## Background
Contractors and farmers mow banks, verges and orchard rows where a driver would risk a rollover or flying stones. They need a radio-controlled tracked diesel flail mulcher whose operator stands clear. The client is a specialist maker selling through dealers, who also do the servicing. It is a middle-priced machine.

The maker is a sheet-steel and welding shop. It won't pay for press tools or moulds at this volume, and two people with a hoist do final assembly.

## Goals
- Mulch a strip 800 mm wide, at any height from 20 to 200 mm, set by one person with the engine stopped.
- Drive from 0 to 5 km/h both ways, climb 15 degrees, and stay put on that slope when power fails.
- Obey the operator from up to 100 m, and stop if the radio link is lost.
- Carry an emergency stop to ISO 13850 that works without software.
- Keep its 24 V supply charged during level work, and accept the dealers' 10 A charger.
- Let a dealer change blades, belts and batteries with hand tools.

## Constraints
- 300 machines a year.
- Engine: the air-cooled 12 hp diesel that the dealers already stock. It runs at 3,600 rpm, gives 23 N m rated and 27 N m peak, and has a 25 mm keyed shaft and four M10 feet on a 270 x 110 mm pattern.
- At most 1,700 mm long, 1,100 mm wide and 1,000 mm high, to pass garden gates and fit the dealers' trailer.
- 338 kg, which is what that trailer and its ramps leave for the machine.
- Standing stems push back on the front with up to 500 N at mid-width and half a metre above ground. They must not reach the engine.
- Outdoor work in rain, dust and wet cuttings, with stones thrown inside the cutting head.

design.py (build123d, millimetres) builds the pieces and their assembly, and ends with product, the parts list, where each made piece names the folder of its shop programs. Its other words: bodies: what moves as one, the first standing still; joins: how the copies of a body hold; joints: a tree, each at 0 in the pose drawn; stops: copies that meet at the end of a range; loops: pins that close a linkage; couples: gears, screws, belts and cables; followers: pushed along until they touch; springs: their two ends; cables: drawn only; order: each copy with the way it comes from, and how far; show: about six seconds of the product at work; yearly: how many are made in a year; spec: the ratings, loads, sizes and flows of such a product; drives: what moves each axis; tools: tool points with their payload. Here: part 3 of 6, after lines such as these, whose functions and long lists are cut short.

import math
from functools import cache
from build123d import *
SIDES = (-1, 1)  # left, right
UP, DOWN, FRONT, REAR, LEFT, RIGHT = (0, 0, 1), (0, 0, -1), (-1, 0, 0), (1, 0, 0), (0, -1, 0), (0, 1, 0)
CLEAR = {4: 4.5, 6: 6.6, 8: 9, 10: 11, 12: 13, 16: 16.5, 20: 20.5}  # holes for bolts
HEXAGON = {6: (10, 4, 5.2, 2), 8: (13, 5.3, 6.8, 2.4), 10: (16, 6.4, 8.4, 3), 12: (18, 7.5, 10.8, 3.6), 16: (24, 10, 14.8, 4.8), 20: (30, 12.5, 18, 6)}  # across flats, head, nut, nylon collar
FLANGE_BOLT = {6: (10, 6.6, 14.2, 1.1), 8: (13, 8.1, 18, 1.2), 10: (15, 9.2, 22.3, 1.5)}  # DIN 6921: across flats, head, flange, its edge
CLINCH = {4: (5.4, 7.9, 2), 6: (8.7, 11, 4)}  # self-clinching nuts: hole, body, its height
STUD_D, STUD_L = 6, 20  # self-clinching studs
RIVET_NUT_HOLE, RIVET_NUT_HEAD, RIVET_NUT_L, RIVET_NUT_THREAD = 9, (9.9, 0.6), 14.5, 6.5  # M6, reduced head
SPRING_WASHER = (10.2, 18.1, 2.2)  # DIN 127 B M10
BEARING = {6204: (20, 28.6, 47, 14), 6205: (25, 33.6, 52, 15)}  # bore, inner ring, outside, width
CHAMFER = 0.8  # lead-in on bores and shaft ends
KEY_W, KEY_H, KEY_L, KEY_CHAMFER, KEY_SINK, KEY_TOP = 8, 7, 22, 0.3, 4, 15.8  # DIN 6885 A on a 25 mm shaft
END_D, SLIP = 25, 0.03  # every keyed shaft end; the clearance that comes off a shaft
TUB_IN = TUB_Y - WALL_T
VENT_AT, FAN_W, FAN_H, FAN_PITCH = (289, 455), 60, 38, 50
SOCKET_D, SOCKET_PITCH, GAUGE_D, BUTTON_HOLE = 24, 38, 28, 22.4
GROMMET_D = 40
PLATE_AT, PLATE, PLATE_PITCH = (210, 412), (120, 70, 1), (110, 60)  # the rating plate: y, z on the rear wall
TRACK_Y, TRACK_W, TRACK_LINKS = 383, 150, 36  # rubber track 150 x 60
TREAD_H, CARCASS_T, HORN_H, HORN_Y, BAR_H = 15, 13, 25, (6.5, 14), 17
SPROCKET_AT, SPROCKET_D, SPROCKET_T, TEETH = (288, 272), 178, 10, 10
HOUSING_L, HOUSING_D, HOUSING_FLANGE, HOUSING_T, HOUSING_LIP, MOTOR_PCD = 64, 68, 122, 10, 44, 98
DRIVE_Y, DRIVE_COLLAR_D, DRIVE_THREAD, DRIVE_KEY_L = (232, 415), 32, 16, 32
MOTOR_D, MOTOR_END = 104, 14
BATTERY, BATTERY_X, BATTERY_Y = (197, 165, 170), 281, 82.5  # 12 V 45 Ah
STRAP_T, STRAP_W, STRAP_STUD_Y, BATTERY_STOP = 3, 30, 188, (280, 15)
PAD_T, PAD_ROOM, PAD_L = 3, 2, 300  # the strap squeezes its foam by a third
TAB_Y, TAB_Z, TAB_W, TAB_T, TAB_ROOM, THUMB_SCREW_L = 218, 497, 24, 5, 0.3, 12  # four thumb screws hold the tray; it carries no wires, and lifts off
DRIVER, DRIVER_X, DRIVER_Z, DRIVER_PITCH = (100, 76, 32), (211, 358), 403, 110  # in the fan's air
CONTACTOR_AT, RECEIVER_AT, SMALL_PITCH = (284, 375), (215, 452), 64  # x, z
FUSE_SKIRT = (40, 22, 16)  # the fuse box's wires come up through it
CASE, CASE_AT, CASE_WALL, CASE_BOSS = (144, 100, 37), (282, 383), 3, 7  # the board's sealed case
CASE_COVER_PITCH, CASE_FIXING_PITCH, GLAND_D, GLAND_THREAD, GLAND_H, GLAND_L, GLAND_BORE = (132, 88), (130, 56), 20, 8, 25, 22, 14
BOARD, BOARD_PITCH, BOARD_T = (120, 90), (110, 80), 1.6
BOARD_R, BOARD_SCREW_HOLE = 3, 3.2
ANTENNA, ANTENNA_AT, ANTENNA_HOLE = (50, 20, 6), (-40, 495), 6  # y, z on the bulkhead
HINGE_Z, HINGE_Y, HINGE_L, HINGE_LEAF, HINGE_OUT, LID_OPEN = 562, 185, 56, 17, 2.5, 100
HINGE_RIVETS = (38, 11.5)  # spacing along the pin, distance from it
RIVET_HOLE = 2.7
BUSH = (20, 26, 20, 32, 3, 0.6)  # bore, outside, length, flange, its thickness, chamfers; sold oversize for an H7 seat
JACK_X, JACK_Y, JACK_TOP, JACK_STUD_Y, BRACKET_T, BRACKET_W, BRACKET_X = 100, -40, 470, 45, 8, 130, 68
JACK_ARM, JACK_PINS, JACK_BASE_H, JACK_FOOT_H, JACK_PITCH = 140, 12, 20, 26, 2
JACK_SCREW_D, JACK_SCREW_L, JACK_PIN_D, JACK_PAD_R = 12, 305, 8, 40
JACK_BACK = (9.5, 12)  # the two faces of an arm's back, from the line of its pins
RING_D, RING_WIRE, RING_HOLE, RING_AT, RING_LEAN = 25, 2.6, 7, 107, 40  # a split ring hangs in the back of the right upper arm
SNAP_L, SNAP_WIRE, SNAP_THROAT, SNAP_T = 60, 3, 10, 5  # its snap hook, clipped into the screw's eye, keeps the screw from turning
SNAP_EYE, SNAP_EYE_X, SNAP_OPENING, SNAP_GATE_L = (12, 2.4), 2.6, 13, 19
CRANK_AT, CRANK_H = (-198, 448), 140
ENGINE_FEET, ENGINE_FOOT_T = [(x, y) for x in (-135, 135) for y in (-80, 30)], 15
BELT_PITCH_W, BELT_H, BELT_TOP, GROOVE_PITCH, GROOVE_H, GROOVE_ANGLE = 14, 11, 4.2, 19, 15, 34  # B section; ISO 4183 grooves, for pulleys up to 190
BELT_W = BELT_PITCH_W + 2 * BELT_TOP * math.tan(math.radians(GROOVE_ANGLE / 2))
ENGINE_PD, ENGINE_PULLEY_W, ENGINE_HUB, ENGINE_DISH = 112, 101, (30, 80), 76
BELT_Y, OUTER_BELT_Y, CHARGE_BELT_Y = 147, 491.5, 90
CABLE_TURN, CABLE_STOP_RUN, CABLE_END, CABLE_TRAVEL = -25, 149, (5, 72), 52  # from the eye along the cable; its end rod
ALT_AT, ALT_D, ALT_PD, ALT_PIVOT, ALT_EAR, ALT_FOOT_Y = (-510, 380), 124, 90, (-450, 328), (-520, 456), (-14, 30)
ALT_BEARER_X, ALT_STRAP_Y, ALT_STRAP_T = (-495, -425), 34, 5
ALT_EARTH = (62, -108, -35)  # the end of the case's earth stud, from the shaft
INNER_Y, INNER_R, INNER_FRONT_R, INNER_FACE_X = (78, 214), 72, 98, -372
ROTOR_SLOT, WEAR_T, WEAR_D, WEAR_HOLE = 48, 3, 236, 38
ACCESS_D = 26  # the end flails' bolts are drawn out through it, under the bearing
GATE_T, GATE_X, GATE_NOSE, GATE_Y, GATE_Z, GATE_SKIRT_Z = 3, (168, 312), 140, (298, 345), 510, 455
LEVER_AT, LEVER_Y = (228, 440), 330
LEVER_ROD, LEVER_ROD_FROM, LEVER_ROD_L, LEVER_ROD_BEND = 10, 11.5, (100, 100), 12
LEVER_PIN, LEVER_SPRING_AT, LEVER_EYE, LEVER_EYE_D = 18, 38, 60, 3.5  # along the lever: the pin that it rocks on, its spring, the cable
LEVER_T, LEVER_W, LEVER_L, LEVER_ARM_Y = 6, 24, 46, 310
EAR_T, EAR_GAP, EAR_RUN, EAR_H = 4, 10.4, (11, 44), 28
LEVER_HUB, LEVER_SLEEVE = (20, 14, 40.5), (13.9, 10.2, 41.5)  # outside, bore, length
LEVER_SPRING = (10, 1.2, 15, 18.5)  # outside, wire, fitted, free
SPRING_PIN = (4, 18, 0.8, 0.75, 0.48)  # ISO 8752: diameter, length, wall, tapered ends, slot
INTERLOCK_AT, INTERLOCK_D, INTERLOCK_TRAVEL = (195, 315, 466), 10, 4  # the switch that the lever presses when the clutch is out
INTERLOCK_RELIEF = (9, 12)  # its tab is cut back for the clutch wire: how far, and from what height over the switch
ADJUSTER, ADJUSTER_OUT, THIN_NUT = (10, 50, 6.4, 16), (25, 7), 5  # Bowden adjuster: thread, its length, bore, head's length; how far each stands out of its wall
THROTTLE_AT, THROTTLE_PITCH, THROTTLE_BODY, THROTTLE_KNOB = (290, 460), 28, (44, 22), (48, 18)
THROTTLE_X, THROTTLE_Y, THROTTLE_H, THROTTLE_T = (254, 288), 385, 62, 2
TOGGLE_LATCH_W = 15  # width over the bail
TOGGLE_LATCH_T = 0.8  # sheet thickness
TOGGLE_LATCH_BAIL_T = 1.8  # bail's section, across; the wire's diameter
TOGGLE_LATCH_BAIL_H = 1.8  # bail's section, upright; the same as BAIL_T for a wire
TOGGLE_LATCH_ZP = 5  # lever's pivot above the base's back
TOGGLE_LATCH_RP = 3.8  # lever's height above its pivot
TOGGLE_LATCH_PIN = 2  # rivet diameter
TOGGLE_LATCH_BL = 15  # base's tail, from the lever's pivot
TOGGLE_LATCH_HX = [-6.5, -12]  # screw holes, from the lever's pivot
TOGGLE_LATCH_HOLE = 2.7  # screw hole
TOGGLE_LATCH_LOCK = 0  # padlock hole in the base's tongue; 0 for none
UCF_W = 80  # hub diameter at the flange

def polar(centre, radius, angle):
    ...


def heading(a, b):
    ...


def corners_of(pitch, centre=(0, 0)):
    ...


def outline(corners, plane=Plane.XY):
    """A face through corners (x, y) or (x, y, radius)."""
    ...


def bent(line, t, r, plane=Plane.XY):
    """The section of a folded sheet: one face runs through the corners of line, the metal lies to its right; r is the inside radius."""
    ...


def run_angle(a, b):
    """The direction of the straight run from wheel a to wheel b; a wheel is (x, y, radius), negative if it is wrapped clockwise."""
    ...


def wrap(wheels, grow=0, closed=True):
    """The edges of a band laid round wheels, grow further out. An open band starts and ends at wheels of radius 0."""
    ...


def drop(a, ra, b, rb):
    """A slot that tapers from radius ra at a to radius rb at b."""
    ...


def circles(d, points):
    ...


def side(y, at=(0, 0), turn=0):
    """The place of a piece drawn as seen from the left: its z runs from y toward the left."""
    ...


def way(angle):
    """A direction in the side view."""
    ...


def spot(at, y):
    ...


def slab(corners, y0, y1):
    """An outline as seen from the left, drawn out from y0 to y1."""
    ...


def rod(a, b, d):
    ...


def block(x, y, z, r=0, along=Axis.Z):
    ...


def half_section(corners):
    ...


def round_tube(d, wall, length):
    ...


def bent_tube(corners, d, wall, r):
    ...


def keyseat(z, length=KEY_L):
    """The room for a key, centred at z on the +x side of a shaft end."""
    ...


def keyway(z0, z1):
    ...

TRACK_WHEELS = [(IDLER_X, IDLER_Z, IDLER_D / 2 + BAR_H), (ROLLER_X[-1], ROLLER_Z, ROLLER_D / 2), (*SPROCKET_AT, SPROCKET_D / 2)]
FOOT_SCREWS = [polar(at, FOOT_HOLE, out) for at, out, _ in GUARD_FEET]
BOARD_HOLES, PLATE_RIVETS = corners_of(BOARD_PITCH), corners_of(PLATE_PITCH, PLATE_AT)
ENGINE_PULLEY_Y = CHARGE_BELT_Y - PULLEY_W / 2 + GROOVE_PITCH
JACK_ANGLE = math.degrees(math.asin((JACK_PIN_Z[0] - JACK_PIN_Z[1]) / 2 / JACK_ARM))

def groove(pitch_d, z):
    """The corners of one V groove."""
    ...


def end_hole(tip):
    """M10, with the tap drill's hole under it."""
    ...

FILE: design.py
def make_lever_arm():
    with BuildPart() as arm:
        with BuildSketch():
            Circle(15)
            add(outline([(0, -LEVER_W / 2), (LEVER_L, -LEVER_W / 2, 4), (LEVER_L, LEVER_W / 2, 4), (0, LEVER_W / 2)]))
            add(circles(LEVER_HUB[0] + 0.3, [(0, 0)]), mode=Mode.SUBTRACT)
            add(circles(6, [(LEVER_SPRING_AT, 0)]), mode=Mode.SUBTRACT)  # M6, for the screw that pilots the spring
        extrude(amount=LEVER_T)
    return arm.part


def make_lever_ear():
    """It stands on the arm. Two of them hold the rod between them."""
    start, end = EAR_RUN
    with BuildPart() as ear:
        with BuildSketch():
            add(outline([(start, 0), (end, 0), (end, EAR_H, 4), (start, EAR_H, 4)]))
            add(circles(SPRING_PIN[0], [(LEVER_PIN, LEVER_Y - LEVER_ARM_Y)]), mode=Mode.SUBTRACT)
        extrude(amount=EAR_T / 2, both=True)
    return ear.part


def make_lever_hub():
    d, bore, length = LEVER_HUB
    return round_tube(d, (d - bore) / 2, length)


def make_lever_sleeve():
    """The bolt clamps it to the gate, and the hub turns on it, greased."""
    d, bore, length = LEVER_SLEEVE
    with BuildPart() as sleeve:
        Cylinder(d / 2, length, align=(Align.CENTER, Align.CENTER, Align.MIN))
        chamfer(sleeve.edges().filter_by(GeomType.CIRCLE), 0.3)
        Hole(bore / 2)
    return sleeve.part


LEVER_ROD_LINE = [(0, 0, 0), (LEVER_ROD_L[0], 0, 0), tuple(spot(polar((LEVER_ROD_L[0], 0), LEVER_ROD_L[1], -LEVER_ROD_BEND), 0))]
LEVER_ROD_R, KNOB_THREAD = 20, 18
LEVER_ROD_HOLES = [((LEVER_PIN - LEVER_ROD_FROM, LEVER_ROD / 2, 0), LEFT, SPRING_PIN[0] + 0.2), ((LEVER_EYE - LEVER_ROD_FROM, 0, LEVER_ROD / 2), DOWN, LEVER_EYE_D)]  # mouth, way, size


def make_lever_rod():
    with BuildPart() as lever:
        add(bent_tube(LEVER_ROD_LINE, LEVER_ROD, 0, LEVER_ROD_R))
        add([rod(Vector(at) - Vector(along), Vector(at) + Vector(along) * (LEVER_ROD + 1), d) for at, along, d in LEVER_ROD_HOLES], mode=Mode.SUBTRACT)
    return lever.part


def make_lever_spring():
    return round_tube(*LEVER_SPRING[:3])


def make_switch_tab():
    top, (back, step) = GATE_Z - GATE_T - INTERLOCK_AT[2], INTERLOCK_RELIEF
    with BuildPart() as tab:
        with BuildSketch():
            add(outline([(-10, -11, 5), (10, -11, 5), (10, step, 3), (10 - back, step, 3), (10 - back, top), (-10, top)]))
            add(circles(CLEAR[INTERLOCK_D], [(0, 0)]), mode=Mode.SUBTRACT)
        extrude(amount=GATE_T)
    return tab.part

def make_throttle_bracket():
    """It bridges the front of the throttle, and its edge follows the knob."""
    t, (front, rear), (low, high) = THROTTLE_T, THROTTLE_X, (THROTTLE_AT[1] + s * THROTTLE_H / 2 for s in SIDES)
    with BuildPart() as bracket:
        extrude(bent([(GATE_Y[1], high), (THROTTLE_Y, high), (THROTTLE_Y, low), (GATE_Y[1], low)], t, t, Plane.YZ.offset(front)), amount=rear - front)
        add(rod(spot(THROTTLE_AT, THROTTLE_Y), spot(THROTTLE_AT, THROTTLE_Y - t), THROTTLE_KNOB[0] + 2), mode=Mode.SUBTRACT)
    return bracket.part


def make_control_board():
    with BuildPart() as board:
        with BuildSketch():
            RectangleRounded(*BOARD, BOARD_R)
            add(circles(BOARD_SCREW_HOLE, BOARD_HOLES), mode=Mode.SUBTRACT)
        extrude(amount=BOARD_T)
    return board.part


# ---- Standard parts ----
def hexagon(flats, height):
    with BuildPart() as head:
        with BuildSketch():
            RegularPolygon(flats / 2, 6, major_radius=False)
        extrude(amount=height)
        corner, cut = 0.6 * flats, 0.08 * flats
        revolve(half_section([(0, 0), (flats / 2 - 0.1, 0), (corner, cut), (corner, height - cut), (flats / 2 - 0.1, height), (0, height)]), Axis.Z, mode=Mode.INTERSECT)
    return head.part


def shank(d, length):
    return half_section([(0, 0), (d / 2, 0), (d / 2, 0.6 - length), (d / 2 - 0.6, -length), (0, -length)])


@cache
def make_bolt(d, length):
    with BuildPart() as bolt:
        add(hexagon(*HEXAGON[d][:2]))
        revolve(shank(d, length), Axis.Z)
    return bolt.part


@cache
def make_flange_bolt(d, length):
    flats, high, flange, edge = FLANGE_BOLT[d]
    with BuildPart() as bolt:
        add(hexagon(flats, high))
        revolve(half_section([(0, 0), (flange / 2, 0), (flange / 2, edge), (flats / 2 - 0.1, edge + 0.22 * (flange - flats)), (0, edge + 0.22 * (flange - flats))]), Axis.Z)
        revolve(shank(d, length), Axis.Z)
    return bolt.part


@cache
def make_clinch_nut(d):
    hole, body, high = CLINCH[d]
    with BuildPart() as nut:
        revolve(half_section([(d / 2, -0.9), (hole / 2, -0.9), (hole / 2, 0), (body / 2, 0), (body / 2, high), (d / 2, high)]), Axis.Z)
    return nut.part


def make_stud():
    with BuildPart() as stud:
        revolve(half_section([(0, 0), (STUD_D / 2, 0), (STUD_D / 2, STUD_L - 0.6), (STUD_D / 2 - 0.6, STUD_L), (0, STUD_L)]), Axis.Z)
    return stud.part


def make_rivet_nut():
    """Its neck is swelled to fill the hole; the fold behind the wall isn't drawn"""
    (head, t), body = RIVET_NUT_HEAD, RIVET_NUT_HOLE / 2
    end = t - RIVET_NUT_L
    with BuildPart() as nut:
        revolve(half_section([(3.6, t), (head / 2, t), (head / 2, 0), (body, 0), (body, end + 0.4), (body - 0.4, end), (3, end), (3, end + RIVET_NUT_THREAD), (3.6, end + RIVET_NUT_THREAD)]), Axis.Z)
    return nut.part


@cache
def make_nut(d, height=0):
    with BuildPart() as nut:
        add(hexagon(HEXAGON[d][0], height or HEXAGON[d][2]))
        Hole(d / 2)
    return nut.part


@cache
def make_lock_nut(d):
    flats, _, high, collar = HEXAGON[d]
    with BuildPart() as nut:
        add(hexagon(flats, high))
        with Locations((0, 0, high + collar / 2)):
            Cone(0.47 * flats, 0.4 * flats, collar)
        Hole(d / 2)
    return nut.part


def make_castle_nut():
    flats = HEXAGON[DRIVE_THREAD][0]
    with BuildPart() as nut:
        add(hexagon(flats, 13))
        Cylinder(11, 19, align=(Align.CENTER, Align.CENTER, Align.MIN))
        for k in range(3):
            with Locations(Location((0, 0, 16), (0, 0, 60 * k))):
                Box(2 * flats, 4.5, 6, mode=Mode.SUBTRACT)
        Hole(DRIVE_THREAD / 2)
    return nut.part


def make_washer(bore, d, t):
    return round_tube(d, (d - bore) / 2, t)


def make_spring_washer():
    with BuildPart() as washer:
        add(make_washer(*SPRING_WASHER))
        Box(SPRING_WASHER[1], 0.6, 3 * SPRING_WASHER[2], align=(Align.MIN, Align.CENTER, Align.CENTER), rotation=(25, 0, 0), mode=Mode.SUBTRACT)
    return washer.part


def make_cap_screw(d, length, head, key):
    with BuildPart() as screw:
        revolve(half_section([(0, 0), (head / 2, 0), (head / 2, d - 0.6), (head / 2 - 0.5, d), (0, d)]), Axis.Z)
        revolve(shank(d, length), Axis.Z)
        with BuildSketch(Plane.XY.offset(d)):
            RegularPolygon(key / 2, 6, major_radius=False)
        extrude(amount=-0.55 * d, mode=Mode.SUBTRACT)
    return screw.part


def make_pan_screw(d, length, head, high):
    with BuildPart() as screw:
        revolve(half_section([(0, 0), (head / 2, 0), (head / 2, high, 0.55 * high), (0, high)]), Axis.Z)
        revolve(shank(d, length), Axis.Z)
        with Locations((0, 0, high), Location((0, 0, high), (0, 0, 90))):
            Box(0.5 * head, 0.12 * head, high, mode=Mode.SUBTRACT)
    return screw.part


def make_thumb_screw():
    with BuildPart() as screw:
        revolve(half_section([(0, 0), (6.5, 0), (6.5, 1.5), (6, 1.5), (6, 10, 1), (0, 10)]), Axis.Z)
        with Locations((0, 0, 7)), PolarLocations(6.3, 16):  # the knurl
            Cylinder(0.7, 7, mode=Mode.SUBTRACT)
        revolve(shank(6, THUMB_SCREW_L), Axis.Z)
    return screw.part


def make_spring_pin():
    d, length, wall, taper, slot = SPRING_PIN
    with BuildPart() as pin:
        with Locations((0, 0, -length / 2)):
            Cylinder(d / 2, length)
            chamfer(pin.edges().filter_by(GeomType.CIRCLE), taper, 0.5 * wall)
            Cylinder(d / 2 - wall, length, mode=Mode.SUBTRACT)
        with Locations((0, -d / 2, -length / 2)):
            Box(slot, d, length, mode=Mode.SUBTRACT)
    return pin.part


def make_rivet(grip):
    with BuildPart() as rivet:
        with BuildSketch(Plane.XZ):
            with BuildLine():
                RadiusArc((0, 1.5), (2.2, 0), 2.37)
                Polyline((2.2, 0), (1.25, 0), (1.25, -grip), (2.2, -grip))
                RadiusArc((2.2, -grip), (0, -grip - 1.5), 2.37)
                Line((0, -grip - 1.5), (0, 1.5))
            make_face()
        revolve(axis=Axis.Z)
    return rivet.part


def make_inner_ring(size):
    bore, d, _, width = BEARING[size]
    return round_tube(d, (d - bore) / 2, width)


def make_outer_ring(size):
    _, ring, d, width = BEARING[size]
    seal = d / 2 - 0.09 * d
    with BuildPart() as outer:
        revolve(half_section([(ring / 2 + 0.1, 0.3), (seal, 0.3), (seal, 0), (d / 2, 0), (d / 2, width), (seal, width), (seal, width - 0.3), (ring / 2 + 0.1, width - 0.3)]), Axis.Z)
    return outer.part


def make_key(length):
    with BuildPart() as key:
        with BuildSketch():
            SlotOverall(length, KEY_W)
        extrude(amount=KEY_H)
        chamfer(key.faces().sort_by(Axis.Z)[0].edges() + key.faces().sort_by(Axis.Z)[-1].edges(), KEY_CHAMFER)
    return key.part


def make_pivot_bush():
    bore, d, length, flange, t, edge = BUSH
    with BuildPart() as bush:
        with Locations((0, 0, t - length)):
            Cylinder(d / 2, length, align=(Align.CENTER, Align.CENTER, Align.MIN))
        Cylinder(flange / 2, t, align=(Align.CENTER, Align.CENTER, Align.MIN))
        Cylinder(bore / 2, 3 * length, mode=Mode.SUBTRACT)
        rims = bush.edges().filter_by(GeomType.CIRCLE).group_by(Axis.Z)
        chamfer(rims[0] + rims[-1], edge)
    return bush.part


def make_cable_adjuster():
    d, length, bore, head = ADJUSTER
    with BuildPart() as adjuster:
        add(hexagon(HEXAGON[8][0], head))
        revolve(shank(d, length), Axis.Z)
        Hole(bore / 2)
    return adjuster.part


def make_cable_end():
    """The rod that is swaged on the clutch cable, along z from the middle of its eye."""
    d, length = CABLE_END
    with BuildPart() as end:
        add([rod((0, 0, 2.5), (0, 0, length), d), rod((-d / 2, 0, 0), (d / 2, 0, 0), 9)])
        add(rod((-d, 0, 0), (d, 0, 0), 4), mode=Mode.SUBTRACT)
    return end.part


def make_grommet(panel):
    hole, bore, lip, t = GROMMET_D / 2, 16, 22, 2.2
    with BuildPart() as grommet:
        revolve(half_section([(bore, -t, 1), (lip, -t, 1), (lip, 0), (hole, 0), (hole, panel), (lip, panel), (lip, panel + t, 1), (bore, panel + t, 1)]), Axis.Z)
    return grommet.part


def make_blanking_grommet():
    hole, lip, t = ACCESS_D / 2, 15, 2
    with BuildPart() as grommet:
        revolve(half_section([(0, WEAR_T), (hole - 3, WEAR_T), (hole - 3, -t), (lip - 1, -t), (lip - 1, 0), (hole, 0), (hole, WEAR_T), (lip, WEAR_T), (lip, WEAR_T + t, 1), (0, WEAR_T + t)]), Axis.Z)
    return grommet.part


def make_bearing_cap():
    with BuildPart() as cap:
        seat = 0.46 * UCF_W
        revolve(half_section([(0, 33), (30, 33, 4), (33, 4), (seat + 2.5, 2), (seat + 2.5, -3.4), (seat + 0.54, -3.4), (seat, 0), (31.5, 0), (28, 31), (0, 31)]), Axis.Z)
    return cap.part


def belt_length(wheels):
    return round(sum(edge.length for edge in wrap(wheels)))


def make_belt(wheels):
    path = Wire(wrap(wheels))
    low = BELT_W / 2 - BELT_H * math.tan(math.radians(GROOVE_ANGLE / 2))
    run = Vector(*polar((0, 0), 1, run_angle(*wheels[:2])))
    plane = Plane(wrap(wheels)[0] @ 0, x_dir=run.cross(Vector(UP)), z_dir=run)
    with BuildPart() as belt:
        sweep(outline([(BELT_TOP, -BELT_W / 2), (BELT_TOP, BELT_W / 2), (BELT_TOP - BELT_H, low), (BELT_TOP - BELT_H, -low)], plane), path=path)
    return belt.part


def track_links():
    """Point and direction of each link on the track's cords, from the link in the middle of the sprocket's wrap on."""
    edges = wrap(TRACK_WHEELS, CARCASS_T / 2)
    whole, links = sum(e.length for e in edges), []
    for k in range(TRACK_LINKS):
        run = (sum(e.length for e in edges[:3]) + edges[3].length / 2 + k * whole / TRACK_LINKS) % whole
        for edge in edges:
            if run <= edge.length:
                links.append((edge @ (run / edge.length), edge % (run / edge.length)))
                break
            run -= edge.length
    return links


SPROCKET_TURN = heading(SPROCKET_AT, tuple(track_links()[0][0]))


def make_track():
    """Moulded round steel cords: two rows of tread blocks outside, a drive bar with two guide horns inside."""
    half, skin = TRACK_W / 2, CARCASS_T / 2
    tread = [(-23, half - 1), (-11, half - 1), (-8, 48), (7, 48), (10, 64), (23, 64), (21, 37), (8, 26), (7, 10), (-7, 10), (-8, 26), (-21, 37)]
    crown = [(-19, half - 5), (-14, half - 5), (-11, 44), (10, 44), (13, 60), (19, 60), (17, 39), (4, 28), (3, 14), (-3, 14), (-4, 28), (-17, 39)]
    blocks = [Solid.make_loft([outline([(x, s * y) for x, y in points], Plane.XY.offset(z)).outer_wire() for points, z in ((tread, skin - 4), (crown, skin + TREAD_H))], ruled=True) for s in SIDES]
    lug = slab([(-14, 2 - skin), (-7, -skin - BAR_H), (7, -skin - BAR_H), (14, 2 - skin)], -HORN_Y[0], HORN_Y[0])
    lug = lug.fuse(*(slab([(-14, 2 - skin), (-4, -skin - HORN_H), (4, -skin - HORN_H), (14, 2 - skin)], *sorted(s * y for y in HORN_Y)) for s in SIDES))
    with BuildPart() as track:
        extrude(Face(Wire(wrap(TRACK_WHEELS, CARCASS_T)), [Wire(wrap(TRACK_WHEELS))]), amount=half, both=True)
        extrude(Face(Wire(wrap(TRACK_WHEELS, CARCASS_T + 0.8)), [Wire(wrap(TRACK_WHEELS, skin))]), amount=0.8, both=True)  # the mould's seam
        with Locations(*[Plane(point, x_dir=run, z_dir=run.cross(Vector(UP))).location for point, run in track_links()]):
            add([*blocks, *lug.solids()])
        split(bisect_by=Plane.ZX)  # the tread flattens on the ground
    return track.part


# ---- Track gear motor: brake, brushless motor and planetary gearbox in line ----
def make_gear_motor():
    r, face = MOTOR_D / 2, TUB_IN
    ribs = [p for y in range(70, 170, 14) for p in ((r - 4, y), (r, y), (r, y + 7), (r - 4, y + 7))]
    with BuildPart() as case:
        revolve(half_section([(0, MOTOR_END), (42, MOTOR_END, 5), (42, 58), (r - 4, 58), *ribs, (r - 4, 182), (r, 182), (r, 214), (38, 214), (38, face - 14),
                              (HOUSING_FLANGE / 2, face - 14), (HOUSING_FLANGE / 2, face), (20.1, face), (20.1, DRIVE_Y[0]), (26.1, DRIVE_Y[0]), (26.1, DRIVE_Y[0] - 8), (0, DRIVE_Y[0] - 8)]), Axis.Z)
        with PolarLocations(MOTOR_PCD / 2, 4, 45):
            with Locations((0, 0, face)):
                Hole(5, 14)
    return case.part


def make_gear_motor_output():
    with BuildPart() as quill:
        revolve(half_section([(0, DRIVE_Y[0] - 7.8), (26, DRIVE_Y[0] - 7.8), (26, DRIVE_Y[0] - 0.2), (20, DRIVE_Y[0] - 0.2), (20, TUB_IN - 1), (END_D / 2 + CHAMFER, TUB_IN - 1), (END_D / 2, TUB_IN - 1 - CHAMFER),
                              (END_D / 2, DRIVE_Y[0] - 2), (0, DRIVE_Y[0] - 2)]), Axis.Z)
        add(keyway(DRIVE_Y[0], TUB_IN), mode=Mode.SUBTRACT)
    return quill.part


# ---- Diesel engine, about its crankshaft ----
CLEANER_AT, SILENCER_AT, STARTER_AT, SOLENOID_AT, FILLER_AT = (32, -272), (178, 230), (163, 54), (198, 112), (-160, -33)
PUMP_AT, EXHAUST_AT, SILENCER_R, STOP_SOLENOID_Z = (-146, -30), (-8, 245), 73, 116
SHROUD_BOSSES = [((-138, 104), -190), ((124, 146), -195), ((-76, 85), -200), ((125, -60), -197)]  # place, face
ENGINE_SCREWS = [*((spot(at, y), LEFT) for at, y in SHROUD_BOSSES), *((spot(polar(SILENCER_AT, SILENCER_R, a), y), way(a)) for a in (10, 97) for y in (-58, 38)),
                 *(((EXHAUST_AT[0], 56, EXHAUST_AT[1] + s * 27), RIGHT) for s in SIDES), ((24, 60, 135), RIGHT),
                 *(((x, y + s * 18, z), UP) for x, y, z in ((*PUMP_AT, 92), (56, -30, 292)) for s in SIDES)]  # seat, the way it looks
CRANK_END = ENGINE_PULLEY_Y + ENGINE_HUB[1] - 1
STAY_BOSS = (FOOT_SCREWS[3][0] - CRANK_AT[0], FOOT_SCREWS[3][1] - CRANK_AT[1])


def make_engine_block():
    with BuildPart() as engine:
        add(slab([(-108, -CRANK_H), (108, -CRANK_H), (124, -40, 40), (118, 70, 40), (70, 112), (-75, 112), (-128, 70, 20), (-130, -40, 30)], -105, 50))  # crankcase
        add(block((-152, 152), (-105, 50), (-CRANK_H, ENGINE_FOOT_T - CRANK_H), 10))  # feet
        add([rod((0, 50, 0), (0, 62, 0), 200), rod((0, 62, 0), (0, 72, 0), 80)])  # bearing cover
        add([rod(spot(polar((0, -10), 108, a), 50), spot(polar((0, -10), 108, a), 68), 16) for a in range(20, 380, 45)])
        add([block((-136, -120), (y, y + 5), (-110, 70)) for y in (-100, -62, 0, 42)] + [block((-136, -120), (-100, 47), (z, z + 5)) for z in (-20, 30)])  # ribs
        add([block((-75, 95), (-105, 56), (112, 204), 12), block((-5, 82), (56, 60), (122, 196), 6, Axis.Y)])  # cylinder in its cowl
        add(block((-52, 62), (-88, 36), (204, 284), 14))  # head
        add([block((-70, 86), (-100, 50), (z, z + 4), 16) for z in range(210, 280, 11)])  # fins
        add(block((-56, 34), (-82, 28), (276, 338), 16, None))  # rocker cover
        add([rod((-10, y, 330), (-10, y, 346), 13) for y in (-62, 8)])
        add([rod((52, -30, 270), (62, -30, 316), 20), block((42, 70), (-54, -6), (284, 292), 6)])  # injector
        add([rod((CLEANER_AT[0], -88, 264), (CLEANER_AT[0], -142, 264), 40), rod((CLEANER_AT[0], -142, 264), (CLEANER_AT[0], -150, 264), 50)])  # inlet
        for y in (-87, 9):  # tank hangers
            add(slab([(-50, 296), (-50, 322), (-96, 334, 6), (-126, 334, 4), (-126, 320), (-117, 320), (-117, 324), (-101, 324), (-101, 296)], y, y + 31))
        add([block((-162, -126), (-56, -4), (48, 92), 8), rod((*PUMP_AT, 92), (*PUMP_AT, 132), 22)])  # injection pump
        add([rod((*PUMP_AT, STOP_SOLENOID_Z), (PUMP_AT[0], -46, STOP_SOLENOID_Z), 18), rod((-126, -34, 7), (-141, -34, 7), 34)])  # its stop valve's boss, and the governor's plug
        add([rod(spot(STARTER_AT, -105), spot(STARTER_AT, -88), 96), rod(spot(SOLENOID_AT, -88), spot(SOLENOID_AT, -45), 42), block((100, 205), (-105, -88), (54, 120))])  # starter's nose
        add([rod(spot(STAY_BOSS, 50), spot(STAY_BOSS, INNER_Y[0]), 22), rod((-118, -70, -73), (-146, -70, -50), 24)])
        add([rod((0, 72, 0), (0, -60, 0), 35.2), rod(spot(STAY_BOSS, INNER_Y[0]), spot(STAY_BOSS, INNER_Y[0] - 20), 6)], mode=Mode.SUBTRACT)
        with Locations(*[(x, y, ENGINE_FOOT_T - CRANK_H) for x, y in ENGINE_FEET]):
            Hole(CLEAR[10] / 2, ENGINE_FOOT_T)
    return engine.part


def make_engine_shroud():
    with BuildPart() as shroud:
        add(slab([(-150, 95, 26), (-104, 138, 30), (-70, 238, 26), (60, 238, 26), (118, 160, 40), (174, 120, 40), (170, -10, 120), (108, -134, 90), (-90, -134, 90), (-150, -30, 80)], -195, -105))
        fillet(shroud.faces().sort_by(Axis.Y)[0].edges(), 22)
        revolve(outline([(0, -195), (106, -195), (100, -256, 18), (42, -256), (42, -254), (39, -254), (39, -258), (0, -258)]), Axis.Y)  # recoil starter
        for a in (*range(20, 64, 8), *range(104, 150, 8), *range(-60, 12, 8)):  # air slots
            for y in (-209, -228):
                with Locations(side(y, polar((0, 0), 103, a), a)):
                    Box(14, 6, 15, mode=Mode.SUBTRACT)
        add(slab([(-101, 41), (-62, 141, 15), (-20, 161, 10), (40, 161, 10), (40, 41)], -198, -190))  # a pressed stiffener
        add([rod(spot(at, -150), spot(at, y), 20) for at, y in SHROUD_BOSSES])
        add(rod((-90, -232, 22), (-116, -232, 40), 26))  # rope guide
    return shroud.part


def make_engine_tank():
    with BuildPart() as tank:
        add(slab([(-214, 142, 24), (-138, 142, 24), (-102, 200, 30), (-102, 320, 24), (-214, 320, 24)], -157, 100))
        fillet([e for f in tank.faces().filter_by(Axis.Y) for e in f.edges()], 20)
        add(block((-215.5, -213), (-95, 36), (196, 268), 8, Axis.X))
        add(block((-113, -111), (-161, 104), (180, 323), 22, Axis.X))  # the seam between its two shells
    return tank.part


def make_engine_filler_cap():
    with BuildPart() as cap:
        with Locations((*FILLER_AT, 331)):
            Cylinder(32, 22)
            fillet(cap.edges().group_by(Axis.Z)[-1], 4)
            with PolarLocations(35, 12):
                Cylinder(5, 22, mode=Mode.SUBTRACT)
    return cap.part


def make_engine_air_cleaner():
    x, y = CLEANER_AT
    line = [(0, 123), (58, 123, 8), (60, 208), (66, 208), (66, 216), (62, 216), (62, 286, 8), (26, 286), (26, 302), (62, 302, 5), (62, 340), (66, 340), (66, 346), (52, 346), (48, 358, 6), (0, 360)]
    with BuildPart() as cleaner:
        revolve(outline(line, Plane((x, y, 0), x_dir=REAR, z_dir=LEFT)), Axis((x, y, 0), UP))
        add(rod((x, y, 264), (x, -150, 264), 42))
        for s in SIDES:  # the clips of the oil bowl and the pre-cleaner
            add([block(sorted((x + s * 55, x + s * 70)), (y - 7, y + 7), z, 3, Axis.Y) for z in ((168, 222), (318, 350))])
    return cleaner.part


def make_engine_silencer():
    x, z = SILENCER_AT
    with BuildPart() as silencer:
        line = [(0, -170), (62, -170, 5), (62, -166), (SILENCER_R, -166), (SILENCER_R, 100), (64, 100), (64, 104, 3), (46, 104), (44, 101), (0, 101)]
        revolve(outline(line, Plane((x, 0, z))), Axis((x, 0, z), RIGHT))
        for a in (-25, 10, 45, 80, 115):  # the heat shield's holes
            add([rod(spot(polar(SILENCER_AT, 68, a), y), spot(polar(SILENCER_AT, 76, a), y), 20) for y in range(-130, 80, 48)], mode=Mode.SUBTRACT)
        add(bent_tube([(x, -168, z), (x, -216, z), (x - 4, -242, z - 12)], 32, 2, 30))  # tail pipe
        add(bent_tube([spot(EXHAUST_AT, 50), spot(EXHAUST_AT, 78), (x - 50, 78, 240)], 40, 0, 24))
        add(block((EXHAUST_AT[0] - 22, EXHAUST_AT[0] + 22), (50, 56), (EXHAUST_AT[1] - 36, EXHAUST_AT[1] + 36), 18, Axis.Y))  # its flange
    return silencer.part


def make_engine_starter():
    with BuildPart() as starter:
        add(rod(spot(STARTER_AT, -88), spot(STARTER_AT, 44), 78))
    return starter.part


def make_engine_starter_cap():
    with BuildPart() as cap:
        add([rod(spot(STARTER_AT, 44), spot(STARTER_AT, 60), 70), rod(spot(STARTER_AT, 60), spot(STARTER_AT, 66), 22)])
        add([rod(spot(polar(STARTER_AT, 33, a), 44), spot(polar(STARTER_AT, 33, a), 64), 10) for a in (135, 315)])  # its two tie bolts
    return cap.part


def make_engine_terminal_boot():
    x, z = SOLENOID_AT[0] + 11, SOLENOID_AT[1]
    with BuildPart() as boot:
        add(block((x - 10, x + 10), (36, 54), (z - 22, z + 10), 6, Axis.Y))
        add(rod((x, 36, z), (x, 48, z), 8), mode=Mode.SUBTRACT)
    return boot.part


def make_engine_stop_solenoid():
    """It holds the injection pump's inlet open as long as it is fed."""
    with BuildPart() as solenoid:
        add([rod(*((PUMP_AT[0], y, STOP_SOLENOID_Z) for y in ends), d) for ends, d in (((-46, -82), 24), ((-82, -90), 14))])
    return solenoid.part


def make_engine_screw():
    """The head of one of the engine's own flange screws."""
    with BuildPart() as screw:
        add([hexagon(10, 6), rod((0, 0, 0), (0, 0, 1.2), 13)])
    return screw.part


def make_engine_solenoid():
    with BuildPart() as solenoid:
        add([rod(spot(SOLENOID_AT, -45), spot(SOLENOID_AT, 20), 48), rod(spot(SOLENOID_AT, 20), spot(SOLENOID_AT, 36), 40)])
        add([rod((SOLENOID_AT[0] + x, 36, SOLENOID_AT[1]), (SOLENOID_AT[0] + x, 48, SOLENOID_AT[1]), 8) for x in (-11, 11)])  # battery and coil terminals
    return solenoid.part


def make_engine_grip():
    with BuildPart() as grip:
        with Locations(side(-232, (-116, 40), heading((-90, 22), (-116, 40)))):
            add([block((0, 22), (-10, 10), (-9, 9), 4, Axis.X), block((16, 36), (-40, 40), (-10, 10), 5, None)])
    return grip.part


def make_engine_decompressor():
    with BuildPart() as lever:
        add([rod((-10, 28, 308), (-10, 44, 308), 12), rod((-10, 41, 308), (-10, 41, 336), 5), block((-17, -3), (36, 46), (330, 352), 4, None)])
    return lever.part


def make_engine_dipstick():
    with BuildPart() as dipstick:
        add([rod((-146, -70, -50), (-153, -70, -44.25), 28), rod((-153, -70, -44.25), (-167, -70, -32.75), 16)])
    return dipstick.part


def make_engine_crankshaft():
    """Along z, keyed for the pulley."""
    shoulder = ENGINE_PULLEY_Y + ENGINE_HUB[0]
    with BuildPart() as crank:
        revolve(half_section([(0, -59), (17.5, -59), (17.5, shoulder), (END_D / 2, shoulder), (END_D / 2, CRANK_END - CHAMFER), (END_D / 2 - CHAMFER, CRANK_END), (0, CRANK_END)]), Axis.Z)
        revolve(end_hole(CRANK_END), Axis.Z, mode=Mode.SUBTRACT)
        add(keyseat(CRANK_END - 20), mode=Mode.SUBTRACT)
    return crank.part


def make_alternator():
    """About its shaft, which lies along y."""
    r, pivot, ear = ALT_D / 2, (ALT_PIVOT[0] - ALT_AT[0], ALT_PIVOT[1] - ALT_AT[1]), (ALT_EAR[0] - ALT_AT[0], ALT_EAR[1] - ALT_AT[1])
    with BuildPart() as case:
        revolve(outline([(0, -124), (48, -124, 8), (50, -96), (r - 4, -90), (r - 4, -60), (r, -60), (r, -25), (r - 4, -25), (r - 4, 30, 12), (26, 34), (24, 60), (8.6, 60), (8.6, -20), (0, -20)]), Axis.Y)
        for at, d, (y0, y1), hole in ((pivot, 26, ALT_FOOT_Y, CLEAR[10]), (ear, 24, (ALT_STRAP_Y - 14, ALT_STRAP_Y), 8)):
            extrude(drop((0.6 * at[0], 0.6 * at[1]), d / 2 + 3, at, d / 2).moved(side(y1)), amount=y1 - y0, dir=LEFT)
            add(rod(spot(at, y0), spot(at, y1), hole), mode=Mode.SUBTRACT)
        add(rod((40, -80, -30), (66, -80, -44), 14))  # output terminal
        add(rod((0, ALT_EARTH[1], 0), ALT_EARTH, 12))  # earth stud
    return case.part


def make_alternator_rotor():
    top = ALT_PD / 2 + BELT_TOP
    with BuildPart() as rotor:
        revolve(half_section([(0, -19), (8.5, -19), (8.5, 62), (52, 62), (52, 65), (18, 65), (18, CHARGE_BELT_Y - 12), (top, CHARGE_BELT_Y - 12), *groove(ALT_PD, CHARGE_BELT_Y),
                              (top, CHARGE_BELT_Y + 12), (12, CHARGE_BELT_Y + 12), (12, CHARGE_BELT_Y + 20), (0, CHARGE_BELT_Y + 20)]), Axis.Z)
        with PolarLocations(41, 11):  # fan blades
            add(block((-10, 10), (-0.8, 0.8), (65, 74)))
    return rotor.part


# ---- Scissor jack, hung base upward; its pins lie along x ----
def make_jack_base():
    with BuildPart() as base:
        add(block((-26, 26), (-60, 60), (-3, 0), 8))
        for x in (-21.5, 18.5):
            extrude(outline([(-34, -3), (-22, -30, 8), (22, -30, 8), (34, -3)], Plane.YZ.offset(x)), amount=3)
        add([rod((-21.5, s * JACK_PINS, -JACK_BASE_H), (21.5, s * JACK_PINS, -JACK_BASE_H), JACK_PIN_D) for s in SIDES])
        add([rod((0, s * JACK_STUD_Y, 0), (0, s * JACK_STUD_Y, 20), 8) for s in SIDES])
    return base.part


def jack_teeth(phase):
    """The toothed end of an arm: module 2, 12 teeth on the full circle."""
    flank = ((9.6, 9.4), (11, 8.6), (12, 6.9), (13.5, 2.8))
    return [polar((0, 0), r, 30 * k + phase + a) for k in range(12) for r, a in [(r, -a) for r, a in flank] + list(flank[::-1])]


def make_jack_arm(half, ring_hole=0):
    """A channel along x from its toothed end; its back lies toward +y. The two cheeks' teeth are half a pitch apart."""
    with BuildPart() as arm:
        for z, phase in ((-half, JACK_ANGLE), (half - 3, JACK_ANGLE + 15)):
            with BuildSketch(Plane.XY.offset(z)):
                add(outline(jack_teeth(phase)))
                add(outline([(2, -9), (14, -12), (JACK_ARM + 12, -12, 11), (JACK_ARM + 12, 12, 11), (14, 12), (2, 9)]))
                add(circles(JACK_PIN_D + 0.2, [(0, 0), (JACK_ARM, 0)]), mode=Mode.SUBTRACT)
            extrude(amount=3)
        add(block((26, JACK_ARM - 26), JACK_BACK, (3 - half, half - 3)))
        if ring_hole:
            add(rod((RING_AT, 0, 0), (RING_AT, JACK_BACK[1], 0), ring_hole), mode=Mode.SUBTRACT)
    return arm.part


def make_jack_saddle():
    with BuildPart() as saddle:
        add(block((-18, 18), (-26, 26), (-19, -16)))
        for x in (-18, 15):
            extrude(outline([(-26, -16), (26, -16), (24, 9, 8), (-24, 9, 8)], Plane.YZ.offset(x)), amount=3)
        add([rod((-18, s * JACK_PINS, 0), (18, s * JACK_PINS, 0), JACK_PIN_D) for s in SIDES])
    return saddle.part


def make_jack_pad():
    with BuildPart() as pad:
        add(rod((0, -34, JACK_PAD_R - JACK_FOOT_H), (0, 34, JACK_PAD_R - JACK_FOOT_H), 2 * JACK_PAD_R))
        add(block((-18, 18), (-34, 34), (-JACK_FOOT_H - 1, -19)), mode=Mode.INTERSECT)
    return pad.part


def make_jack_trunnion(bore):
    """The screw passes along z."""
    with BuildPart() as trunnion:
        Box(23, 18, 18)
        add(rod((-19, 0, 0), (19, 0, 0), JACK_PIN_D))
        Hole(bore / 2)
    return trunnion.part


def make_jack_screw():
    """Along z, with its collar and its thrust ball bearing at the origin and an eye for the crank."""
    r = JACK_SCREW_D / 2
    with BuildPart() as screw:
        revolve(half_section([(0, -JACK_SCREW_L), (r, -JACK_SCREW_L), (r, -12.2), (8.5, -12.2), (8.5, -9.2), (r, -9.2), (r, 9.2), (10, 9.2), (10, 20), (r, 20), (r, 30), (0, 30)]), Axis.Z)
        with Locations(Location((0, 0, 42), (0, 90, 0))):
            Cylinder(15, 8)
            Cylinder(7, 8, mode=Mode.SUBTRACT)
    return screw.part


RING_R = (RING_D - RING_WIRE) / 2
SNAP_R = (SNAP_THROAT + SNAP_WIRE) / 2
SNAP_NOSE = SNAP_EYE_X - sum(SNAP_EYE) / 2 + SNAP_L - SNAP_R - SNAP_WIRE / 2
SNAP_MOUTH = SNAP_NOSE - SNAP_OPENING


def make_split_ring():
    """Its two turns are drawn as one"""
    with BuildPart() as ring:
        Torus(RING_R, RING_WIRE / 2)
    return ring.part


def make_snap_hook():
    """Along x from the ring's wire; it opens toward -y. The swivel of its eye is drawn solid"""
    neck, edge, barrel = SNAP_EYE_X + SNAP_EYE[0] / 2, SNAP_R + SNAP_T / 2, SNAP_MOUTH - SNAP_GATE_L
    with BuildPart() as hook:
        with BuildLine():
            Line((SNAP_MOUTH - 1, SNAP_R), (SNAP_NOSE, SNAP_R))
            CenterArc((SNAP_NOSE, 0), SNAP_R, 90, -180)
        with BuildSketch(Plane((SNAP_MOUTH - 1, SNAP_R, 0), z_dir=REAR)):
            Circle(SNAP_WIRE / 2)
        sweep()
        extrude(outline([(neck, 2), (neck, -2), (barrel - 2, -edge, 3), (SNAP_MOUTH, -edge), (SNAP_MOUTH, edge), (SNAP_MOUTH - 4, edge, 3)]), amount=SNAP_T / 2, both=True)
        with Locations((SNAP_EYE_X, 0)):
            Torus(SNAP_EYE[0] / 2, SNAP_EYE[1] / 2)
        add(rod((barrel, -SNAP_R, 0), (SNAP_MOUTH, -SNAP_R, 0), SNAP_WIRE + 0.1), mode=Mode.SUBTRACT)
        add(block((barrel, barrel + SNAP_OPENING + 3), (-edge, -SNAP_R), (-0.85, 0.85)), mode=Mode.SUBTRACT)  # the thumb stud's slot
    return hook.part


def make_snap_gate():
    """It slides in the hook's barrel, and a spring behind it shuts it."""
    tail = SNAP_NOSE - SNAP_GATE_L
    with BuildPart() as gate:
        add(rod((tail, -SNAP_R, 0), (SNAP_NOSE, -SNAP_R, 0), SNAP_WIRE))
        add(block((tail, tail + 3), (-SNAP_R - SNAP_T, -SNAP_R), (-0.8, 0.8)))
    return gate.part


# ---- Lid fittings ----
def make_hinge_leaf(fixed):
    """The pin lies along y. The fixed leaf hangs down and has a heel that stops the other."""
    sense, knuckles = (-1, ((-HINGE_L / 2, -10.2), (10.2, HINGE_L / 2))) if fixed else (1, ((-10, 10),))
    with BuildPart() as leaf:
        add(block((HINGE_OUT - 1, HINGE_OUT), (-HINGE_L / 2, HINGE_L / 2), sorted((sense * 2.8, sense * HINGE_LEAF))))
        for y in knuckles:
            add([rod((0, y[0], 0), (0, y[1], 0), 2 * HINGE_OUT - 0.2), block((HINGE_OUT - 1, HINGE_OUT), y, sorted((sense * 1, sense * 3)))])
        add(rod((0, -11, 0), (0, 11, 0), 2.5 if fixed else 2.6), mode=Mode.ADD if fixed else Mode.SUBTRACT)
        if fixed:
            rest = [polar((0, 0), math.hypot(HINGE_OUT - 1, z), heading((0, 0), (HINGE_OUT - 1, z)) + LID_OPEN) for z in (9, 4)]
            add(slab([(HINGE_OUT - 1, -4), (HINGE_OUT - 1, -14), (rest[0][0], rest[0][1] - 2), *rest, (-3, -4)], -8, 8))
        add([rod((0, s * HINGE_RIVETS[0] / 2, sense * HINGE_RIVETS[1]), (HINGE_OUT, s * HINGE_RIVETS[0] / 2, sense * HINGE_RIVETS[1]), RIVET_HOLE) for s in SIDES], mode=Mode.SUBTRACT)
    return leaf.part


# ---- Electrics and controls ----
def make_battery():
    """Its terminals are sunk in the two corners at +y."""
    length, w, h = BATTERY
    with BuildPart() as battery:
        add(block((-length / 2, length / 2), (-w / 2, w / 2), (0, h), 4, None))
        for s in SIDES:
            add(block(sorted((s * (length / 2 - 42), s * length / 2)), (w / 2 - 42, w / 2), (h - 22, h)), mode=Mode.SUBTRACT)
            add(rod((s * (length / 2 - 20), w / 2 - 20, h - 22), (s * (length / 2 - 20), w / 2 - 20, h - 10), 16))
    return battery.part

def footed(width, pitch):
    """A base with a screw hole at each end of y."""
    with BuildPart() as base:
        add(block((-width / 2, width / 2), (-pitch / 2 - 6, pitch / 2 + 6), (0, 2), 4))
        with GridLocations(0, pitch, 1, 2):
            Hole(CLEAR[4] / 2)
    return base.part


def make_motor_driver():
    length, w, h = DRIVER
    with BuildPart() as driver:
        add([footed(w, DRIVER_PITCH), block((-w / 2, w / 2), (-length / 2, length / 2), (2, h - 6), 3, Axis.Y)])
        with GridLocations(8, 0, 9, 1):
            add(block((-1, 1), (-length / 2, length / 2), (h - 6, h)))
    return driver.part


def make_contactor():
    """Its two studs point along -y."""
    with BuildPart() as contactor:
        add([footed(40, SMALL_PITCH), block((-23, 23), (-23, 23), (2, 34), 4)])
        add([rod((s * 12, -23, 16), (s * 12, -35, 16), 8) for s in SIDES])
    return contactor.part


def make_fuse():
    with BuildPart() as holder:
        add([footed(30, SMALL_PITCH), block((-15, 15), (-26, 26), (2, 26), 3)])
    return holder.part


def make_fuse_box():
    length, w, deep = FUSE_SKIRT
    with BuildPart() as box:
        add([footed(30, SMALL_PITCH), block((-15, 15), (-26, 26), (2, 6), 3), block((-15, 15), (-26, 0), (6, 26), 3)])
        add(block((-w / 2, w / 2), (-length / 2, length / 2), (-deep, 0), 2))
    return box.part


def make_start_relay():
    with BuildPart() as relay:
        add(block((-13, 13), (1, 25), (6, 30), 2))
    return relay.part


def make_antenna():
    length, w, t = ANTENNA
    with BuildPart() as antenna:
        add(block((-length / 2, length / 2), (-w / 2, w / 2), (0, t), 4))
    return antenna.part


def make_strap_pad():
    with BuildPart() as pad:
        Box(STRAP_W, PAD_L, PAD_T, align=(Align.CENTER, Align.CENTER, Align.MAX))
    return pad.part


def make_receiver():
    with BuildPart() as receiver:
        add([footed(34, SMALL_PITCH), block((-17, 17), (-25, 25), (2, 17), 2), block((-22, -17), (-15, 15), (5, 13))])
    return receiver.part


CASE_THREADS = [*((3, (*at, CASE_BOSS), (*at, 1.5)) for at in BOARD_HOLES), *((4, (*at, 0), (*at, CASE_BOSS - 1)) for at in corners_of(CASE_FIXING_PITCH)),
                *((4, (*at, CASE[2]), (*at, CASE[2] - 8)) for at in corners_of(CASE_COVER_PITCH)),
                *((GLAND_D, *((s * (CASE[0] / 2 - deep), 0, GLAND_H) for deep in (0, GLAND_THREAD))) for s in SIDES)]  # size, mouth, end


def make_board_case():
    length, w, h = CASE
    with BuildPart() as case:
        with BuildSketch():
            RectangleRounded(length, w, 6)
        extrude(amount=h)
        with BuildSketch(Plane.XY.offset(CASE_WALL)):
            RectangleRounded(length - 2 * CASE_WALL, w - 2 * CASE_WALL, 3)
        extrude(amount=h, mode=Mode.SUBTRACT)
        for points, d, top in ((BOARD_HOLES, 7, CASE_BOSS), (corners_of(CASE_FIXING_PITCH), 9, CASE_BOSS), (corners_of(CASE_COVER_PITCH), 9, h)):
            add([rod((*at, 0), (*at, top), d) for at in points])
        add([rod(a, b, d + 3.5) for d, a, b in CASE_THREADS[-2:]])
        add([rod(a, b, d) for d, a, b in CASE_THREADS], mode=Mode.SUBTRACT)
    return case.part


def make_case_cover():
    """Its moulded-in gasket isn't drawn"""
    with BuildPart() as cover:
        with BuildSketch():
            RectangleRounded(*CASE[:2], 6)
            add(circles(CLEAR[4], corners_of(CASE_COVER_PITCH)), mode=Mode.SUBTRACT)
        extrude(amount=CASE_WALL)
    return cover.part


def make_cable_gland():
    """Its six-way seal isn't drawn"""
    with BuildPart() as gland:
        revolve(half_section([(0, -GLAND_THREAD), (GLAND_D / 2, -GLAND_THREAD), (GLAND_D / 2, GLAND_L, 2), (0, GLAND_L)]), Axis.Z)
        with Locations((0, 0, 0), (0, 0, 10)):
            add(hexagon(24, 7))
        Hole(GLAND_BORE / 2)
    return gland.part


def make_rating_plate():
    with BuildPart() as plate:
        with BuildSketch():
            RectangleRounded(*PLATE[:2], 3)
            add(circles(RIVET_HOLE, corners_of(PLATE_PITCH)), mode=Mode.SUBTRACT)
        extrude(amount=PLATE[2])
    return plate.part


def make_charging_socket():
    with BuildPart() as socket:
        with BuildSketch():
            SlotOverall(SOCKET_PITCH + 11, 28)
            add(circles(CLEAR[4], [(s * SOCKET_PITCH / 2, 0) for s in SIDES]), mode=Mode.SUBTRACT)
        extrude(amount=3)
        add([block((-13.5, 13.5), (-13, 13), (3, 8), 5), rod((0, 0, 0), (0, 0, -26), SOCKET_D)])  # its flap, and the body behind the panel
    return socket.part


def make_charge_gauge():
    with BuildPart() as gauge:
        revolve(half_section([(0, -30), (GAUGE_D / 2, -30), (GAUGE_D / 2, 0), (18, 0), (18, 5, 2), (13, 5), (13, 4), (0, 4)]), Axis.Z)
    return gauge.part


def make_gauge_nut():
    with BuildPart() as nut:
        add(hexagon(33, 6))
        Hole(GAUGE_D / 2)
    return nut.part


def make_fan():
    with BuildPart() as fan:
        add(block((-FAN_W / 2, FAN_W / 2), (-FAN_W / 2, FAN_W / 2), (0, FAN_H), 4))
        Hole(FAN_W / 2 - 1.5)
        add(rod((0, 0, 2), (0, 0, FAN_H), 26))
        with PolarLocations(20.5, 7):
            with Locations(Location((0, 0, FAN_H / 2), (35, 0, 0))):
                Box(17, 1.2, 18)
        with GridLocations(FAN_PITCH, FAN_PITCH, 2, 2):
            Hole(2)
    return fan.part


def make_lever_knob():
    with BuildPart() as knob:
        revolve(half_section([(LEVER_ROD / 2, 0), (8, 0), (14, 46, 3), (0, 46), (0, KNOB_THREAD), (LEVER_ROD / 2, KNOB_THREAD)]), Axis.Z)
    return knob.part


def make_clutch_switch():
    """Its shoulder lies on z = 0, and its threaded nose points along z."""
    with BuildPart() as switch:
        revolve(half_section([(0, -18), (8, -18, 2), (8, 0), (INTERLOCK_D / 2, 0), (INTERLOCK_D / 2, 11), (2.55, 11), (2.55, 3 - INTERLOCK_TRAVEL), (0, 3 - INTERLOCK_TRAVEL)]), Axis.Z)
    return switch.part


def make_switch_plunger():
    with BuildPart() as plunger:
        revolve(half_section([(0, 3), (2.5, 3), (2.5, 18, 1.5), (0, 18)]), Axis.Z)
    return plunger.part


def make_throttle_body():
    (d, h), top = THROTTLE_BODY, THROTTLE_BODY[1] + THROTTLE_KNOB[1]
    with BuildPart() as body:
        revolve(half_section([(0, 0), (d / 2, 0), (d / 2, h, 2), (5, h), (5, top), (7, top), (7, top + 3), (0, top + 3)]), Axis.Z)
        add([rod((0, s * THROTTLE_PITCH / 2, 0), (0, s * THROTTLE_PITCH / 2, -12), 6) for s in SIDES])
    return body.part


def make_throttle_knob():
    d, h = THROTTLE_KNOB
    with BuildPart() as knob:
        with BuildSketch(Plane.XY.offset(THROTTLE_BODY[1])):
            Circle(d / 2)
            with PolarLocations(d / 2 + 3, 8, -37.5):
                Circle(6, mode=Mode.SUBTRACT)
            add(drop((0, 0), 12, polar((0, 0), 40, -60), 5))
            Circle(5.1, mode=Mode.SUBTRACT)
        extrude(amount=h)
    return knob.part


def make_toggle_latch_base():
    lever = TOGGLE_LATCH_W - 2 * max(TOGGLE_LATCH_BAIL_T, TOGGLE_LATCH_BAIL_H / 1.4) - 2  # width over the lever
    wide = lever - 2 * TOGGLE_LATCH_T - 0.3
    ear = TOGGLE_LATCH_RP - TOGGLE_LATCH_T - 0.3
    with BuildPart() as base:
        with Locations(((ear - TOGGLE_LATCH_BL) / 2, 0, TOGGLE_LATCH_T / 2)):
            Box(TOGGLE_LATCH_BL + ear, wide, TOGGLE_LATCH_T)
        fillet(base.edges().filter_by(Axis.Z).group_by(Axis.X)[0], wide / 3)
        with BuildSketch(Plane.XZ):  # two ears, bent up, carry the pivot
            with Locations((0, TOGGLE_LATCH_ZP)):
                Circle(ear)
            with Locations((0, TOGGLE_LATCH_ZP / 2)):
                Rectangle(2 * ear, TOGGLE_LATCH_ZP)
        extrude(amount=wide / 2, both=True)
        with Locations((0, 0, TOGGLE_LATCH_T + 50)):
            Box(3 * ear, wide - 2 * TOGGLE_LATCH_T, 100, mode=Mode.SUBTRACT)
        with Locations(*[(x, 0, TOGGLE_LATCH_T) for x in TOGGLE_LATCH_HX]):
            Hole(TOGGLE_LATCH_HOLE / 2)
        with Locations(Location((0, 0, TOGGLE_LATCH_ZP), (90, 0, 0))):
            Cylinder(TOGGLE_LATCH_PIN / 2, lever + 1.4)  # the rivet
        for side in (-1, 1):
            with Locations(Location((0, side * (lever / 2 + 0.4), TOGGLE_LATCH_ZP), (90, 0, 0))):
                Cylinder(TOGGLE_LATCH_PIN * 0.8, 0.6)
        if TOGGLE_LATCH_LOCK:  # the tongue stands through the lever
            with BuildSketch(Plane.XZ):
                with Locations((sum(TOGGLE_LATCH_HX) / 2, TOGGLE_LATCH_ZP + TOGGLE_LATCH_RP + TOGGLE_LATCH_LOCK / 2 + 1)):
                    Circle(TOGGLE_LATCH_LOCK / 2 + 2)
                with Locations((sum(TOGGLE_LATCH_HX) / 2, (TOGGLE_LATCH_ZP + TOGGLE_LATCH_RP + TOGGLE_LATCH_LOCK / 2 + 1) / 2)):
                    Rectangle(TOGGLE_LATCH_LOCK + 4, TOGGLE_LATCH_ZP + TOGGLE_LATCH_RP + TOGGLE_LATCH_LOCK / 2 + 1)
                with Locations((sum(TOGGLE_LATCH_HX) / 2, TOGGLE_LATCH_ZP + TOGGLE_LATCH_RP + TOGGLE_LATCH_LOCK / 2 + 1)):
                    Circle(TOGGLE_LATCH_LOCK / 2, mode=Mode.SUBTRACT)
            extrude(amount=TOGGLE_LATCH_T / 2, both=True)
    return base.part
